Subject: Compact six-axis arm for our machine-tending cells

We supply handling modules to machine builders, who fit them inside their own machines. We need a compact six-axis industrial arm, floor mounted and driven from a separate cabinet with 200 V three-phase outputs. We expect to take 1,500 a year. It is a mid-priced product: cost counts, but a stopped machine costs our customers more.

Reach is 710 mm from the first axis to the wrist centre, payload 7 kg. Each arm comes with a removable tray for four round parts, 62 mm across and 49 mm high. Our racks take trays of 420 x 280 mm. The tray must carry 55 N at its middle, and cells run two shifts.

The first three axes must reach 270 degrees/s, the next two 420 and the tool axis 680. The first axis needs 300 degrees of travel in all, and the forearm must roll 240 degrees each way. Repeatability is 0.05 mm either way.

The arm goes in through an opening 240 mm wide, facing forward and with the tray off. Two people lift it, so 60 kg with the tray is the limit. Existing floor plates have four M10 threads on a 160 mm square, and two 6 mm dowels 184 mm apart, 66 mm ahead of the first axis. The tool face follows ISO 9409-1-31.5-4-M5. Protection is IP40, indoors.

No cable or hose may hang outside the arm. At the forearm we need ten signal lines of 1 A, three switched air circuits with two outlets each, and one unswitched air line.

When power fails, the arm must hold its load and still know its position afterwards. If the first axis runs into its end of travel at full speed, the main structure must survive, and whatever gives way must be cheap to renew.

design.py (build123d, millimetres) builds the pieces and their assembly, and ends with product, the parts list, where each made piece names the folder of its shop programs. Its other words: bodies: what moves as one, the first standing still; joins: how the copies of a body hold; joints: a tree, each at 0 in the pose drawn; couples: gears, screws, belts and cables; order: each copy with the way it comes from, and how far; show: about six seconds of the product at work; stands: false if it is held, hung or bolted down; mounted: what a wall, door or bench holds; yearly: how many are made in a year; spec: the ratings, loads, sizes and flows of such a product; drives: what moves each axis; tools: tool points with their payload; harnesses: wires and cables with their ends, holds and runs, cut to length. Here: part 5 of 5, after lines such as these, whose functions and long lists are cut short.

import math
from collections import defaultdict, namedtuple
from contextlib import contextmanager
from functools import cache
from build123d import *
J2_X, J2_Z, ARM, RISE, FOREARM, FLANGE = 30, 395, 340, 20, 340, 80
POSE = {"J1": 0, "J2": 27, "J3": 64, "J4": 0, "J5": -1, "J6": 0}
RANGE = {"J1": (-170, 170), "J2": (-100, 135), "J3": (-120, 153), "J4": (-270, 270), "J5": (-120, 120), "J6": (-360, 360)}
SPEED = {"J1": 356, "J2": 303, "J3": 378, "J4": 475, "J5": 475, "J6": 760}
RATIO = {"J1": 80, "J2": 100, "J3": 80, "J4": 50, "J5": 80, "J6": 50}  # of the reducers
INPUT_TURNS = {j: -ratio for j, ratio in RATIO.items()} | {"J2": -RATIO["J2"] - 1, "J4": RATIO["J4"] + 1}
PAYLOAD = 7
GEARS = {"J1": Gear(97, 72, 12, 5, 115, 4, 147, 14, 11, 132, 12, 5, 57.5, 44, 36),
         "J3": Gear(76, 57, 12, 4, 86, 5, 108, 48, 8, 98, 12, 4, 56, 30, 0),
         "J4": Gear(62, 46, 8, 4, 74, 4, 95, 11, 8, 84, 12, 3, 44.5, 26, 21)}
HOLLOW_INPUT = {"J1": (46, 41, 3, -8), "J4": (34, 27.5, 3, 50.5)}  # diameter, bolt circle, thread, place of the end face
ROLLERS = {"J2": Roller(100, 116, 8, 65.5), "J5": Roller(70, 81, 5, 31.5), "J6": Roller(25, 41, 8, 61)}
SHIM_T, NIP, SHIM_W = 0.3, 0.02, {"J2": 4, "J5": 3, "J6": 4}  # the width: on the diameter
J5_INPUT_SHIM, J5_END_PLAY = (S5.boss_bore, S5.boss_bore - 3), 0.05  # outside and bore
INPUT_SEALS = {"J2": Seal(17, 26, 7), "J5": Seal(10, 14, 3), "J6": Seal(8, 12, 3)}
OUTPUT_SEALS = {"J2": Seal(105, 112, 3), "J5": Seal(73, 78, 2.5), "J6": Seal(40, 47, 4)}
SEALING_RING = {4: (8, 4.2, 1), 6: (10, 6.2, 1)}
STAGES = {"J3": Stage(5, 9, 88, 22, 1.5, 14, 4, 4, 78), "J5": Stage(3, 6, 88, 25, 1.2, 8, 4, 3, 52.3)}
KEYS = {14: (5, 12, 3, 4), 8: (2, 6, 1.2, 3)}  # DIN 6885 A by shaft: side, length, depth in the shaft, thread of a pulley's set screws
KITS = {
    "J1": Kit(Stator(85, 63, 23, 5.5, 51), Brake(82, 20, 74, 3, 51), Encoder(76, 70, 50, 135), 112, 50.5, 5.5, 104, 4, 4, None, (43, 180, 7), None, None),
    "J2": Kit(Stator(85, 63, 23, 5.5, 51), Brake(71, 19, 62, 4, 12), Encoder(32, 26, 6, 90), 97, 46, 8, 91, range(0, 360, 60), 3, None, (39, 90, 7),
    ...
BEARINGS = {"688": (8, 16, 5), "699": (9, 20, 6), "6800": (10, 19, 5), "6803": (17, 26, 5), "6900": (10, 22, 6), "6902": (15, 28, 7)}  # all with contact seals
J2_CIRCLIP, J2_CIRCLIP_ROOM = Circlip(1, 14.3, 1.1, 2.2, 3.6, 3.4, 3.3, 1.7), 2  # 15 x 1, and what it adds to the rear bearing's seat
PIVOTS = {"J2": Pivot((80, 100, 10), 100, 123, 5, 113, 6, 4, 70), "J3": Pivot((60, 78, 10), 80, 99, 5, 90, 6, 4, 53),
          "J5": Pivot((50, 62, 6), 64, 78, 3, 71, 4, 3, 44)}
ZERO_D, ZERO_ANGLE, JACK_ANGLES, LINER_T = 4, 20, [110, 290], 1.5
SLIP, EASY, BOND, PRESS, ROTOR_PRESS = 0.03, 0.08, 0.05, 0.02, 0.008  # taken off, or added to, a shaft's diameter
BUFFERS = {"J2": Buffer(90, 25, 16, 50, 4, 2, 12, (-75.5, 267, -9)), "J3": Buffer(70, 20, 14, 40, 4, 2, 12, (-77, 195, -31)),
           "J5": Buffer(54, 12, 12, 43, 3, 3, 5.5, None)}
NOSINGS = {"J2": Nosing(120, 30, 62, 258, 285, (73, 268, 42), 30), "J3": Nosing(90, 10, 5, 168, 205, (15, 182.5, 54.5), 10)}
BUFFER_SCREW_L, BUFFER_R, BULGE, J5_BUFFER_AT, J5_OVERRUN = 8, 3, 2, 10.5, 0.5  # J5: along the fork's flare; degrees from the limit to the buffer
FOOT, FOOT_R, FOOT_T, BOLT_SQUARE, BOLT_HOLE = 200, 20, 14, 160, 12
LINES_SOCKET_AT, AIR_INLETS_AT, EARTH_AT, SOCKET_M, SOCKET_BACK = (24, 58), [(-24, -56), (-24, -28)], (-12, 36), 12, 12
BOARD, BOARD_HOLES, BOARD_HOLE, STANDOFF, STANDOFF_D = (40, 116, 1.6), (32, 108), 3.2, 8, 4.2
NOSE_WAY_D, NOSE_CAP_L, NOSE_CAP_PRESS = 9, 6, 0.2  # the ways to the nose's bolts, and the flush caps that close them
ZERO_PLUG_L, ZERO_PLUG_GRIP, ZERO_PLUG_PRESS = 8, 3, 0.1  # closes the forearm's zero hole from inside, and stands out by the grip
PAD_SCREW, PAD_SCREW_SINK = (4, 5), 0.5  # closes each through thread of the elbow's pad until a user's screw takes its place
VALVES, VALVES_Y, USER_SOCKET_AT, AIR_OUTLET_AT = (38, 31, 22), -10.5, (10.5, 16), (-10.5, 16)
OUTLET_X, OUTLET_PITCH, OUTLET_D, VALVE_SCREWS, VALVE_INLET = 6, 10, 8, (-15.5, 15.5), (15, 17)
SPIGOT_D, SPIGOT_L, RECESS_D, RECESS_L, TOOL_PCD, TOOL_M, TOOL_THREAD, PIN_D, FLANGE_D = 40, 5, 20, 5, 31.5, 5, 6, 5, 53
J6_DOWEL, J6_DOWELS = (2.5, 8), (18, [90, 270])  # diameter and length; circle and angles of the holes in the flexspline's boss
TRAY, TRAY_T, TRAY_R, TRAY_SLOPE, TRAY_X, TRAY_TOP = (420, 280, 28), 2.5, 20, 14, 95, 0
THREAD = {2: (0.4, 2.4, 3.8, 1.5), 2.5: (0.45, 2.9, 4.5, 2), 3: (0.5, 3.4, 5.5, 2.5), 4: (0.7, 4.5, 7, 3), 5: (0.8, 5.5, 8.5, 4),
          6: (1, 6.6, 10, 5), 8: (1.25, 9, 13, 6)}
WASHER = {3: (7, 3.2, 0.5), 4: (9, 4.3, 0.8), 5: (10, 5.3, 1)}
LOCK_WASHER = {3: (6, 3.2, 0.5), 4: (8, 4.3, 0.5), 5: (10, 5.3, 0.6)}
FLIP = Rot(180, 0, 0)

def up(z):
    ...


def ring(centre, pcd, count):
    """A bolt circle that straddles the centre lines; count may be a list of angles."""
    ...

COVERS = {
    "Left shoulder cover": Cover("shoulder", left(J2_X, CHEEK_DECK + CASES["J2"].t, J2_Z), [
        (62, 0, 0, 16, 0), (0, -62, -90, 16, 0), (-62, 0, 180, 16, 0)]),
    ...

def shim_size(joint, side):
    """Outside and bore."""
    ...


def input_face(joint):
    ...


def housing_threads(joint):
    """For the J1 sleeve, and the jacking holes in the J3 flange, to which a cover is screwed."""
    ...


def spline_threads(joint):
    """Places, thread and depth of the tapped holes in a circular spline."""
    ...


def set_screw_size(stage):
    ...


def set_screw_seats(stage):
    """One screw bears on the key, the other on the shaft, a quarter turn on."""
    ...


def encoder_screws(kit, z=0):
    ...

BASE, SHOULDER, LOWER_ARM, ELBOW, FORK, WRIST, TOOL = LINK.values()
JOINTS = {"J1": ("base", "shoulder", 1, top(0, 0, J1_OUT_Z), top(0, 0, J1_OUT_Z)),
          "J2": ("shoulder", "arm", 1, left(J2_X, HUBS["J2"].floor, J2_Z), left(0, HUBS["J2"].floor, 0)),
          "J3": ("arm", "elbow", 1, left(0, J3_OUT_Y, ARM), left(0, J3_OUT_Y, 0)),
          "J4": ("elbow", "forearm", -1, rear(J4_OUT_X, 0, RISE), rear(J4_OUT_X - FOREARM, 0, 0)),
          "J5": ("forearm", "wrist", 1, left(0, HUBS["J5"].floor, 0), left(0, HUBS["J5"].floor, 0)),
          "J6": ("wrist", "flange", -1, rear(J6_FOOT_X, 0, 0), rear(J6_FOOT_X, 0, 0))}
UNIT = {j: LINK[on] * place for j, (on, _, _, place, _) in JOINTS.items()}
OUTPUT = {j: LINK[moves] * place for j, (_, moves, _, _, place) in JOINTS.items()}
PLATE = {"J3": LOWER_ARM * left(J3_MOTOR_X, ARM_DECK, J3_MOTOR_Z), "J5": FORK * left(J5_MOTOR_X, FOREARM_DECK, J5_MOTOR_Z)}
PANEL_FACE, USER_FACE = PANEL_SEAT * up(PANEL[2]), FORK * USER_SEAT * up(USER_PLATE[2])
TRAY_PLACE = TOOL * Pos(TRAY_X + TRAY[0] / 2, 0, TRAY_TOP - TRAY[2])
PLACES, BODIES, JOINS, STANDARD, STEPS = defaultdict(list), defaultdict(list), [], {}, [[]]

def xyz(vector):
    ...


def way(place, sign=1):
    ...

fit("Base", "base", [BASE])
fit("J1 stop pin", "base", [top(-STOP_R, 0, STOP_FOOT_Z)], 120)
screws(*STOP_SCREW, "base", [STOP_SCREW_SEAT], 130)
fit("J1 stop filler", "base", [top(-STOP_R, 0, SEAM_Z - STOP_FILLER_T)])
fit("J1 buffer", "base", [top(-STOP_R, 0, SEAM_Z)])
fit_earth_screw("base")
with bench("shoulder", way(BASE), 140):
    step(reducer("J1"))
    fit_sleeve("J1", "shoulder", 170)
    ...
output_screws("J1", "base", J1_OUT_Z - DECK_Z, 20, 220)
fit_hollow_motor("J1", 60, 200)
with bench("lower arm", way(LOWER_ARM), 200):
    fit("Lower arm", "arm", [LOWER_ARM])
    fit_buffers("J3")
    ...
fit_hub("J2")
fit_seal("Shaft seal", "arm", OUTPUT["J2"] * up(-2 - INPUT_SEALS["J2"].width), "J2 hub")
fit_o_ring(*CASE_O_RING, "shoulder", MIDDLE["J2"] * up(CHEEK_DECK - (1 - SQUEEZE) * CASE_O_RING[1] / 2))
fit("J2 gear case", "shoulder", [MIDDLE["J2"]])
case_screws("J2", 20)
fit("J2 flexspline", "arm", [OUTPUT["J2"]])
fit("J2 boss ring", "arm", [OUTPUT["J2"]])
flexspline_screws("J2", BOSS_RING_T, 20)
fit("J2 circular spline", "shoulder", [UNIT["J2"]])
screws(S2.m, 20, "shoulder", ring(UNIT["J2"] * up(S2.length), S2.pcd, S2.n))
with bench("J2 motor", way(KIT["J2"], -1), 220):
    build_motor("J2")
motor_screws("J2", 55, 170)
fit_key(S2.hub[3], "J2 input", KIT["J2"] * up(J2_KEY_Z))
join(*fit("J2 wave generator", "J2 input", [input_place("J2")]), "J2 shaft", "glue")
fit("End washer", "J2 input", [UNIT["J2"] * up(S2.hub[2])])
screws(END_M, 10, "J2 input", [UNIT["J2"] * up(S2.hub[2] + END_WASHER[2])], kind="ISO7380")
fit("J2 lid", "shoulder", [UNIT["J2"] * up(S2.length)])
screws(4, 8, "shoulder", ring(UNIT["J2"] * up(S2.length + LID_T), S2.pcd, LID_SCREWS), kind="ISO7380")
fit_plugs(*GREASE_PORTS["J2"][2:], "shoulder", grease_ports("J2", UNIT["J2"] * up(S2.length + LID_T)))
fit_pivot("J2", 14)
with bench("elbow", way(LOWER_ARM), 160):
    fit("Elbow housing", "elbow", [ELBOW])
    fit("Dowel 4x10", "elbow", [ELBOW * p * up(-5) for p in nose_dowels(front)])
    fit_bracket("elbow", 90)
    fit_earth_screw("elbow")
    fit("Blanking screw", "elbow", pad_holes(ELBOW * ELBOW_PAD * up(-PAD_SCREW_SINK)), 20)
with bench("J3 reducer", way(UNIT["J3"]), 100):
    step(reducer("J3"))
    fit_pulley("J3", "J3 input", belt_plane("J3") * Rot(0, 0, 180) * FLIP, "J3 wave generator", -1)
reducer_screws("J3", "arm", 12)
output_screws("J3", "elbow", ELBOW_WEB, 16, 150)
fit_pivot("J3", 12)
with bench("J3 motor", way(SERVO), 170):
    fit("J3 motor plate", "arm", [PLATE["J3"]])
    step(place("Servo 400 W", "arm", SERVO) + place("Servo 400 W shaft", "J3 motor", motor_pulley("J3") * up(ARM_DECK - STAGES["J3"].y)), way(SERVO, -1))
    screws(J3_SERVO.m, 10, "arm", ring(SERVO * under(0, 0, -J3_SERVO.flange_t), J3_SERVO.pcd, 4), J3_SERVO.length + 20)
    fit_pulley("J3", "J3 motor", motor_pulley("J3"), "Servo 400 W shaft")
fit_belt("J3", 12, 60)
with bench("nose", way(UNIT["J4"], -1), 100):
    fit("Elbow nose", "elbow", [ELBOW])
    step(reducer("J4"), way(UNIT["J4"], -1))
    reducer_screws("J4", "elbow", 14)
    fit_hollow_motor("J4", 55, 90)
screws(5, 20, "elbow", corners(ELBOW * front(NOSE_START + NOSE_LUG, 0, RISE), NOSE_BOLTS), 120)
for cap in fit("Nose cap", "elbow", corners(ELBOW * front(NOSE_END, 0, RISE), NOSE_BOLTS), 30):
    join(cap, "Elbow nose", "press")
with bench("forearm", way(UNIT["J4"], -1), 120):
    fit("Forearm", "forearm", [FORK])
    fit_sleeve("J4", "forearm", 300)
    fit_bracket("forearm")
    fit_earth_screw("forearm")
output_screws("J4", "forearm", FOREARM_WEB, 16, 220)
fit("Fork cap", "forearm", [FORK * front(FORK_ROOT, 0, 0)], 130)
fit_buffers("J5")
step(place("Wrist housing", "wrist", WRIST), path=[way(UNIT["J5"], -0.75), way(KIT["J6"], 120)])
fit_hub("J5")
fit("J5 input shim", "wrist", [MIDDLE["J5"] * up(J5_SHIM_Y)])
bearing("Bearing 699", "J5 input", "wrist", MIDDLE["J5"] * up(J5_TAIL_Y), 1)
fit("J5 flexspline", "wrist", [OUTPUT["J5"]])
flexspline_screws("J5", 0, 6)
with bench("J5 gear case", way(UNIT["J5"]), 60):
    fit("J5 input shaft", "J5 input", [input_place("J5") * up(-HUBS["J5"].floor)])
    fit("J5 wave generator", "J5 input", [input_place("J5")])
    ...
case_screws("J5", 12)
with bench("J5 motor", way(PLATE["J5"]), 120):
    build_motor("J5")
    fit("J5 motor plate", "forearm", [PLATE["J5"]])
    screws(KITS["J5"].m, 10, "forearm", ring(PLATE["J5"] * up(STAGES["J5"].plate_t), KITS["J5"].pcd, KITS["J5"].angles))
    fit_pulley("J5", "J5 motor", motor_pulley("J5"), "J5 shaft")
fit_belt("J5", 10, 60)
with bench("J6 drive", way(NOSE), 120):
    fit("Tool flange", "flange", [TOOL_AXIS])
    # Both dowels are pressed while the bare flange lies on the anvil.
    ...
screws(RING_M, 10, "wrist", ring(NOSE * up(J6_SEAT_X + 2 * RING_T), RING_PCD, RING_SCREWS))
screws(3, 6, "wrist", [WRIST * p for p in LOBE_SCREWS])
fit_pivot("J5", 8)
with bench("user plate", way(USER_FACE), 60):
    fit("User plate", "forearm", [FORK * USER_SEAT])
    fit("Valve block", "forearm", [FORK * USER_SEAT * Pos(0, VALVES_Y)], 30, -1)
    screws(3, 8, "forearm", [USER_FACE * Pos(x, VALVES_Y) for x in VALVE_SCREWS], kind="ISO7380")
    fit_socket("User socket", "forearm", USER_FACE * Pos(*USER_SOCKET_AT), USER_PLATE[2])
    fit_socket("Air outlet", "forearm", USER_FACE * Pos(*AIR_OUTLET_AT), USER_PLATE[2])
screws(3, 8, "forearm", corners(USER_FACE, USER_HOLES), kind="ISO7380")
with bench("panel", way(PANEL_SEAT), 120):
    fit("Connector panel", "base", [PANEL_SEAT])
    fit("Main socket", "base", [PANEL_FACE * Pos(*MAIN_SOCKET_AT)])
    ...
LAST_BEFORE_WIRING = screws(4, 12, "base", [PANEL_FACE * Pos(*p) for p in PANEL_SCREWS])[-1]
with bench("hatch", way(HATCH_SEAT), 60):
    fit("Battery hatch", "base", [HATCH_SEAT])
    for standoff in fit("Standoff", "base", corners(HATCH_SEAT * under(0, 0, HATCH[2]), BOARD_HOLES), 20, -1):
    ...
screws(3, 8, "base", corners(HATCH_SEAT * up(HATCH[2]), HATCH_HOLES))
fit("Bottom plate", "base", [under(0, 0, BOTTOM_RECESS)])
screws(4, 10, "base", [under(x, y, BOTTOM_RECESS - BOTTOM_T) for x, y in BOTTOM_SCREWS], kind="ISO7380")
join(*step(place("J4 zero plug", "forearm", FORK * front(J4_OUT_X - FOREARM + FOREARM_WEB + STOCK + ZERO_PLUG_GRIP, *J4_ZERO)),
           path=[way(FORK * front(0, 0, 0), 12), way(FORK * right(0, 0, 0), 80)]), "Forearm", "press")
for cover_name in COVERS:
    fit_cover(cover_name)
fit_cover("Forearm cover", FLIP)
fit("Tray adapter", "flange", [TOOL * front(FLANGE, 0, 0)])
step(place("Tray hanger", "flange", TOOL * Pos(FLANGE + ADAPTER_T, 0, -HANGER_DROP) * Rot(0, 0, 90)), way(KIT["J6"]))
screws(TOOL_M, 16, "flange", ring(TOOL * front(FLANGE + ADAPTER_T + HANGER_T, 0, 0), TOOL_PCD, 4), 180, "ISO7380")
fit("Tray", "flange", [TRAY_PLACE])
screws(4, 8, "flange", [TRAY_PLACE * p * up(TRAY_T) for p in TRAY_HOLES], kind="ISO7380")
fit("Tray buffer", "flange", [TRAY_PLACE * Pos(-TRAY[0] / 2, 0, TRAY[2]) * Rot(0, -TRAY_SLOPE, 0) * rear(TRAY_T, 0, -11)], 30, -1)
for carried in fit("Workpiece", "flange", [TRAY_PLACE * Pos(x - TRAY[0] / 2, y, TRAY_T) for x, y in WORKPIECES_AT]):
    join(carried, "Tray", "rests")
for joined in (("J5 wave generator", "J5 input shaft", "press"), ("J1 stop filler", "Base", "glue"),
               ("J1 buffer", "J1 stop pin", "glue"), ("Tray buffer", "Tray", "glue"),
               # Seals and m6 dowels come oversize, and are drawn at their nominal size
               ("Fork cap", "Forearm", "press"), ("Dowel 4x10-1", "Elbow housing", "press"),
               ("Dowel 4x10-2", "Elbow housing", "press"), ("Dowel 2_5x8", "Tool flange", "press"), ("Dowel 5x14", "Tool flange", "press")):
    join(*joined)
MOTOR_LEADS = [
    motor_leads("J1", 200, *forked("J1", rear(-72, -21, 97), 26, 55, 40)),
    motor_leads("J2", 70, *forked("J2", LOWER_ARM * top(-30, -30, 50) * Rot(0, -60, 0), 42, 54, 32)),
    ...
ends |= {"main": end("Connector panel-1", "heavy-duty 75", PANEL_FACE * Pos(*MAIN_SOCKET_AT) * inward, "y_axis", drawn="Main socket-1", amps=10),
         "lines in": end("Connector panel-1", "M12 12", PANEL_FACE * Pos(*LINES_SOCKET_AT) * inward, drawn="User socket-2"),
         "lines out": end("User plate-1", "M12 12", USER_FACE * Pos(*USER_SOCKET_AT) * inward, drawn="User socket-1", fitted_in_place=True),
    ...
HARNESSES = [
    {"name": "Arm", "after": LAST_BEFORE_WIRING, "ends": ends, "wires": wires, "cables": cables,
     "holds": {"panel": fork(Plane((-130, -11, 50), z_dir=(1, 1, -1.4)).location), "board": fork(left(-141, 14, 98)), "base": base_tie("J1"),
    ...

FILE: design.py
# ================================================================ the product
def made(material, finish, *names, **more):
    return {n: {"folder": n.lower().replace(" ", "_"), "material": material, "finish": finish, **more} for n in names}


def bought(what, material, finish, grams, **more):
    return {"bought": what, "material": material, "finish": finish, "grams": grams, **more}


def threads(places, m, depth, pitch=None, male=False):
    return [{"male": male, "d": m, "pitch": pitch or THREAD[m][0], "from": xyz(p.position), "to": xyz((p * up(-depth)).position)} for p in places]


def ring_area(outside, inside):
    return math.pi / 4 * (outside ** 2 - inside ** 2)


def bearing_rings(name, what, size, shares=(0.26, 0.48)):
    d, outside, width = size[:3]
    solid = STEEL * ring_area(outside, d) * width
    return {f"{name} {r} ring": bought(f"{what} {d} x {outside} x {width}, sealed", "bearing steel", "ground steel", round(share * solid, 1))
            for r, share in zip(("inner", "outer"), shares)}


WHITE_PAINT, EFFICIENCY, STEEL = "#f1f0ea paint", 0.7, 0.0078
# A gear's size and series, its rated and peak torque, and grams of its three parts; then the motor's rated and peak torque.
RATINGS = {"J1": ("hollow unit 32, high-torque series, input end at the output side", 153, 395, (3300, 540, 260), 2.4, 6.7),
           "J2": ("cup set 32", 137, 333, (430, 170, 290), 2.4, 6.7), "J3": ("unit 25 with input shaft", 63, 137, (1560, 340, 150), 1.27, 3.82),
           "J4": ("hollow unit 20", 25, 56, (1250, 190, 80), 0.75, 2.1), "J5": ("short cup set 20", 24, 51, (80, 12, 38), 0.45, 1.4),
           "J6": ("cup set 14, high-torque series", 7, 23, (45, 18, 27), 0.23, 0.7)}
# A built-in motor: its brake's torque, and grams of stator, magnet ring, brake, brake hub, encoder and disc.
MOTORS = {"J1": (2.5, (465, 190, 360, 55, 35, 25)), "J2": (3.2, (465, 190, 430, 18, 12, 4)), "J4": (0.9, (185, 62, 180, 28, 22, 20)),
          "J5": (0.48, (120, 38, 145, 12, 12, 4)), "J6": (0.24, (68, 22, 100, 8, 12, 4))}
pieces = {
    **made("aluminium A356", WHITE_PAINT, "Base", "Shoulder", "Lower arm", "Elbow housing", "Elbow nose", "Forearm"),
    **made("aluminium A356", "#2b2b2e paint", "Wrist housing"),
    **made("aluminium A380", WHITE_PAINT, *COVERS),
    **made("steel C45", "blackened steel", "J2 pivot", "J3 pivot", "J5 pivot", "J2 hub", "J5 hub", "J2 spacer", "J5 spacer", "J2 boss ring",
           "J2 gear case", "J5 bearing cup", "J6 gear case", "J6 ring", "J6 clamp disc", "J1 rotor", "J4 rotor", *[f"{j} bolt ring" for j in GEARS]),
    **made("alloy steel 42CrMo4", "blackened steel", "J2 shaft", "J5 shaft", "J5 input shaft", "J6 shaft"),
    **made("structural steel S355", "blackened steel", "J1 stop pin"),
    **made("foam", "#f1f0ea rubber", "J1 stop filler"),
    **made("stainless steel 303", "stainless steel", "Tool flange"),
    **made("aluminium 6061-T6", "aluminium", *[f"{j} motor housing" for j in KITS], "J5 shield", "J6 shield", "J5 gear case", "Tray adapter"),
    **made("acetal (POM)", "white plastic", "J1 sleeve", "J4 sleeve", *[f"{j} liner" for j in PIVOTS]),
    **made("mild steel S235", "zinc steel", *[f"{j} motor plate" for j in STAGES], "J2 lid", "Bottom plate"),
    **made("steel DC01", "zinc steel", "Cable bracket", "Long cable bracket"),
    **made("aluminium 5052-H32", WHITE_PAINT, "Connector panel"),
    **made("mild steel S235", WHITE_PAINT, "Battery hatch", "User plate", "Tray hanger"),
    **made("aluminium 5052-H32", "#b4b7c0 paint", "Tray"),
    **made("FR4", "green", "Junction board"),
    **made("rubber NBR", "black rubber", "J5 buffer"),
    **made("rubber NBR", "#f1f0ea rubber", *[f"{j} nosing" for j in NOSINGS]),
    **STANDARD,
    "Dowel 4x10": {"bought": "ISO2338 4x10"}, "Dowel 5x14": {"bought": "ISO2338 5x14"},
    "Dowel 2_5x8": bought("straight locating dowel pin {} x {} with press-fit shank and diamond head {:g}".format(*J6_DOWEL, J6_DOWEL[0] - SLIP), "hardened steel", "ground steel", 0.3),
    "Standoff": {"bought": f"STANDOFF M3x{STANDOFF}"}, "Socket nut": {"bought": f"ISO4035 M{SOCKET_M}x1"}, "Tray buffer": {"bought": "FOOT 20x6"},
    **{f"Earth screw {size}": {"bought": f"ISO4762 {size}"} for size in ("M3x8", "M4x8", "M5x10")},
    **{f"Buffer screw M{b.m}x{BUFFER_SCREW_L}": {"bought": f"ISO7380 M{b.m}x{BUFFER_SCREW_L}", "finish": "zinc steel"} for b in BUFFERS.values()},
    "Blanking screw": {"bought": "ISO4026 M{}x{}".format(*PAD_SCREW), "finish": "zinc steel"},
    **{f"Washer M{m}": {"bought": f"ISO7089 M{m}"} for m in WASHER},
    **{f"Lock washer M{m}": bought(f"serrated lock washer for M{m}", "spring steel", "zinc steel", 0.1) for m in LOCK_WASHER},
    "J2 circlip": bought(f"shaft circlip DIN 471 {BEARINGS[KITS['J2'].bearing][0]} x {J2_CIRCLIP.t}, groove {J2_CIRCLIP.groove_d} x {J2_CIRCLIP.groove_w}",
                         "spring steel", "blackened spring steel", 0.7, flexible=True),
    "End washer": bought("extra large washer for M5, 18 x 2, ISO 7094", "steel", "zinc steel", 3.6),
    **{f"Key {a}x{a}x{length}": bought(f"parallel key DIN6885 A {a} x {a} x {length}, steel C45", "steel C45", "bright steel", round(STEEL * a * a * length, 1))
       for a, length, _, _ in KEYS.values()},
    "J1 buffer": bought("polyurethane buffer sleeve 20 x 12 x 12, 90 Shore A", "polyurethane rubber", "black rubber", 2.9),
    **{f"{j} buffer": bought("polyurethane buffer bar {} x {} x {}, 90 Shore A, natural, on a steel plate with two holes".format(*BUFFERS[j]),
                             "polyurethane rubber", "#f1f0ea plastic", g) for j, g in (("J2", 70), ("J3", 40))},
    **{f"{name} shim": bought("precision shim ring {1} x {0} x {2}, from a set in steps of 0.01".format(*size, SHIM_T), "spring steel",
                              "bright steel", round(STEEL * ring_area(*size) * SHIM_T, 1))
       for name, size in [(f"{j} {side}", shim_size(j, side)) for j in ROLLERS for side in ("inner", "outer")] + [("J5 input", J5_INPUT_SHIM)]},
    **{f"Sealing ring M{m}": bought(f"flat sealing ring DIN 7603 {m} x {d} x {t}", "copper", "copper", round(0.0089 * ring_area(d, inside) * t, 1))
       for m, (d, inside, t) in SEALING_RING.items()},
    "Workpiece": bought("workpiece: stepped hub 62 x 49", "aluminium", "#303033 paint", 340, prop=True),
    "Tie mount": bought("cable tie saddle for an M3 screw, heat-stabilised", "PA6", "black plastic", 0.2),
    "Shaft seal": bought("radial shaft seal {} x {} x {}".format(*INPUT_SEALS["J2"]), "rubber NBR", "black rubber", 4),
    **{f"{j} input seal": bought("radial shaft seal {} x {} x {}, for grease".format(*INPUT_SEALS[j]), "rubber NBR", "black rubber", 0.5) for j in ("J5", "J6")},
    **{f"{j} output seal": bought("thin section radial shaft seal {} x {} x {}, for grease".format(*seal), "rubber NBR", "black rubber",
                                  round(0.002 * ring_area(seal.d, seal.bore) * seal.width)) for j, seal in OUTPUT_SEALS.items()},
    "Fork cap": bought("end cover seal 55 x 6, rubber over steel", "rubber NBR", "#d8d6cf rubber", 14),
    "Nose cap": bought(f"flush push-in cap for a hole of {NOSE_WAY_D}, {NOSE_CAP_L} long", "HDPE", "#f1f0ea plastic", 0.2),
    "J4 zero plug": bought(f"push-in plug for a hole of {ZERO_D}, {ZERO_PLUG_L} long", "HDPE", "#f1f0ea plastic", 0.1),
    "Main socket": bought("heavy-duty bulkhead socket, size 10B, 75 poles, 10 A 250 V, with lever", "aluminium", "grey paint", 260),
    "User socket": bought("M12 panel socket, 12 poles, 1.5 A, with cap", "brass", "black plastic", 18, threads=threads([Location()], SOCKET_M, SOCKET_BACK, 1, True)),
    **{name: bought(f"{form} push-in bulkhead union, 6 to 4 mm tube", "brass", finish, g, threads=threads([Location()], SOCKET_M, SOCKET_BACK, 1, True))
       for name, form, finish, g in (("Air inlet", "straight", "nickel", 20), ("Air outlet", "low", "black plastic", 14))},
    "Valve block": bought("manifold with three double solenoid valves 24 V 0.35 W, six 4 mm outlets", "aluminium", "#3a3a3c plastic", 110,
                          threads=threads([Pos(x, 0) for x in VALVE_SCREWS], 3, 7)),
}
pieces |= {f"Bearing {name} {r} ring": {"bought": f"BEARING {name}"} for name in BEARINGS for r in ("inner", "outer")}
pieces |= bearing_rings("Bearing 699", "ball bearing", BEARINGS["699"])
joints, couples, drives = [], [], []
for j, (on, moves, sense, _, _) in JOINTS.items():
    size, rated, peak, grams, motor_rated, motor_peak = RATINGS[j]
    unit = f"strain wave reducer, {size}, {RATIO[j]} to 1, {rated} N m" + ", sealed, with crossed roller bearing" * (j in GEARS)
    hub = threads(ring(input_face(j), HOLLOW_INPUT[j][1], 6), HOLLOW_INPUT[j][2], 6) if j in HOLLOW_INPUT else []
    pieces[f"{j} wave generator"] = bought(unit, "alloy steel", "bright steel", grams[2], threads=hub)
    if j in GEARS:
        g, driven = GEARS[j], f"{j} reducer" if j == "J1" else f"{j} reducer output"
        pieces[f"{j} reducer"] = bought(unit, "alloy steel", "grey steel", grams[0], threads=threads(housing_threads(j), 3, 6.5))
        pieces[f"{j} reducer output"] = bought(unit, "bearing steel", "bright steel", grams[1], threads=threads(ring(FLIP, g.out_pcd, g.out_n), g.out_m, 2 * g.out_m))
    else:
        driven = f"{j} flexspline"
        pieces[f"{j} circular spline"] = bought(unit, "ductile iron", "grey steel", grams[0], threads=threads(*spline_threads(j)))
        pieces[driven] = bought(unit, "alloy steel", "bright steel", grams[1])
        pieces |= bearing_rings(f"{j} roller bearing", "crossed roller bearing", ROLLERS[j])
    axis = {"type": "hinge", "at": xyz(UNIT[j].position), "axis": way(UNIT[j], sense)}
    # The ranges are the controller's; J1, J2, J3 and J5 meet their buffers just beyond them.
    joints.append({"name": j, "on": on, "moves": moves, **axis, "range": [v - POSE[j] for v in RANGE[j]]})
    joints.append({"name": f"{j} input", "on": moves if j == "J2" else on, "moves": f"{j} input", **axis})
    couples.append({"follows": f"{j} input", "drive": j, "ratio": INPUT_TURNS[j], "unit": True,
                    "between": [f"{j} wave generator-1", f"{driven}-1"]})
    if j in STAGES:
        stage = STAGES[j]
        pieces[f"{j} pulley"] = bought(f"timing pulley HTD {stage.pitch}M, {stage.pulley} teeth, {stage.width} mm belt, one flange, bore {stage.shaft_d} with keyway",
                                       "aluminium", "aluminium", {"J3": 20, "J5": 7}[j], threads=threads(set_screw_seats(stage), *set_screw_size(stage)))
        # The motors' peak torque pulls with 220 N at J3 and 120 N at J5, which takes the high-power grade.
        pieces[f"{j} belt"] = bought(f"high-power timing belt HTD {stage.pitch}M, {stage.width} wide, {stage.teeth * stage.pitch} long", "rubber", "black rubber",
                                     round(stage.teeth * stage.pitch ** 2 * stage.width / 1500), flexible=True)
        joints.append({"name": f"{j} motor", "on": on, "moves": f"{j} motor", **axis, "at": xyz(PLATE[j].position)})
        couples.append({"follows": f"{j} motor", "drive": f"{j} input", "between": [f"{j} pulley-2", f"{j} pulley-1"], "belt": f"{j} belt-1"})
    if j in KITS:
        kit, (holds, grams), by = KITS[j], MOTORS[j], [f"{j} stator-1", f"{j} magnet ring-1"]
        motor = f"frameless servo motor {kit.stator.d} x {kit.stator.stack}, potted 200 V winding, {motor_rated} N m"
        brake = f"spring-applied brake {holds} N m, 24 V, bore {kit.brake.bore}"
        encoder = f"absolute kit encoder {kit.encoder.d}, bore {kit.encoder.bore}, 17 bit, multi-turn, 5 V"
        pieces[f"{j} stator"] = bought(motor, "steel and copper", "copper", grams[0])
        pieces[f"{j} magnet ring"] = bought(motor, "steel with neodymium magnets", "nickel", grams[1])
        pieces[f"{j} brake"] = bought(brake, "steel", "zinc steel", grams[2], threads=threads(encoder_screws(kit), 2, 5))
        pieces[f"{j} brake hub"] = bought(brake, "steel", "steel", grams[3])
        pieces[f"{j} encoder"] = bought(encoder, "PBT-GF30", "black plastic", grams[4])
        pieces[f"{j} encoder disc"] = bought(encoder, "steel", "steel", grams[5])
    else:
        motor = f"AC servo motor 400 W 200 V, {motor_rated} N m, 6500 rpm at most, with 24 V spring brake and 17 bit absolute encoder"
        pieces["Servo 400 W"], pieces["Servo 400 W shaft"] = bought(motor, "steel", "black paint", 1584), bought(motor, "steel", "bright steel", 66)
        by = ["Servo 400 W-1", "Servo 400 W shaft-1"]
    if j in PIVOTS:
        pieces |= bearing_rings(f"{j} bearing", "thin section ball bearing", PIVOTS[j].bearing, (0.38, 0.36))
    drives.append({"joint": j, "by": by, "speed": SPEED[j], "brake": True,
                   "rated": round(min(rated, motor_rated * RATIO[j] * EFFICIENCY), 1), "peak": round(min(peak, motor_peak * RATIO[j] * EFFICIENCY), 1)})

product = {
    "name": "Six-axis industrial arm, 710 mm reach, with tray",
    "yearly": 1500,
    "pieces": pieces, "bodies": dict(BODIES), "joins": JOINS, "joints": joints, "couples": couples, "drives": drives,
    "tools": [{"on": "Tool flange-1", "at": xyz((TOOL * Pos(FLANGE, 0, 0)).position), "payload_kg": PAYLOAD}],
    "harnesses": HARNESSES,
    "order": STEPS[0],
    "show": [{"move": {"J1": -70, "J2": 25, "J3": 20, "J5": -45}, "seconds": 3.2},
             {"move": {"J1": 105, "J2": -25, "J3": 24, "J5": 1}, "seconds": 4.1},
             {"move": {"J4": 90, "J6": -90}, "seconds": 0.7},
             {"move": {"J5": -30}, "seconds": 1.1},
             {"move": {"J5": 1}, "seconds": 1.1},
             {"move": {"J4": 0, "J6": 0}, "seconds": 0.7},
             {"move": {"J1": 0, "J2": 0, "J3": 0, "J5": 0}, "seconds": 3.2}],
    "stands": False, "mounted": ["Base-1"],
    # 49 kg of robot, and 1.4 kg of tray, hanger and adapter; the rest of the payload lies on the tray
    "spec": {"grams": 50400, "volts": 200, "ip": 40, "mates": [["Base-1", f"holes {BOLT_SQUARE}"], ["Tool flange-1", f"PCD {TOOL_PCD}"]],
             "loads": [{"on": "Tray-1", "newtons": 55, "way": [0, 0, -1], "at": xyz((TRAY_PLACE * up(TRAY_T)).position)}],
             "flows": [{"of": "air", "bar": 4.9, "bore": 2.5, "in": xyz((PANEL_FACE * Pos(*AIR_INLETS_AT[1], 16)).position),
                        "out": xyz((USER_FACE * Pos(*AIR_OUTLET_AT, 3)).position)}]},
}
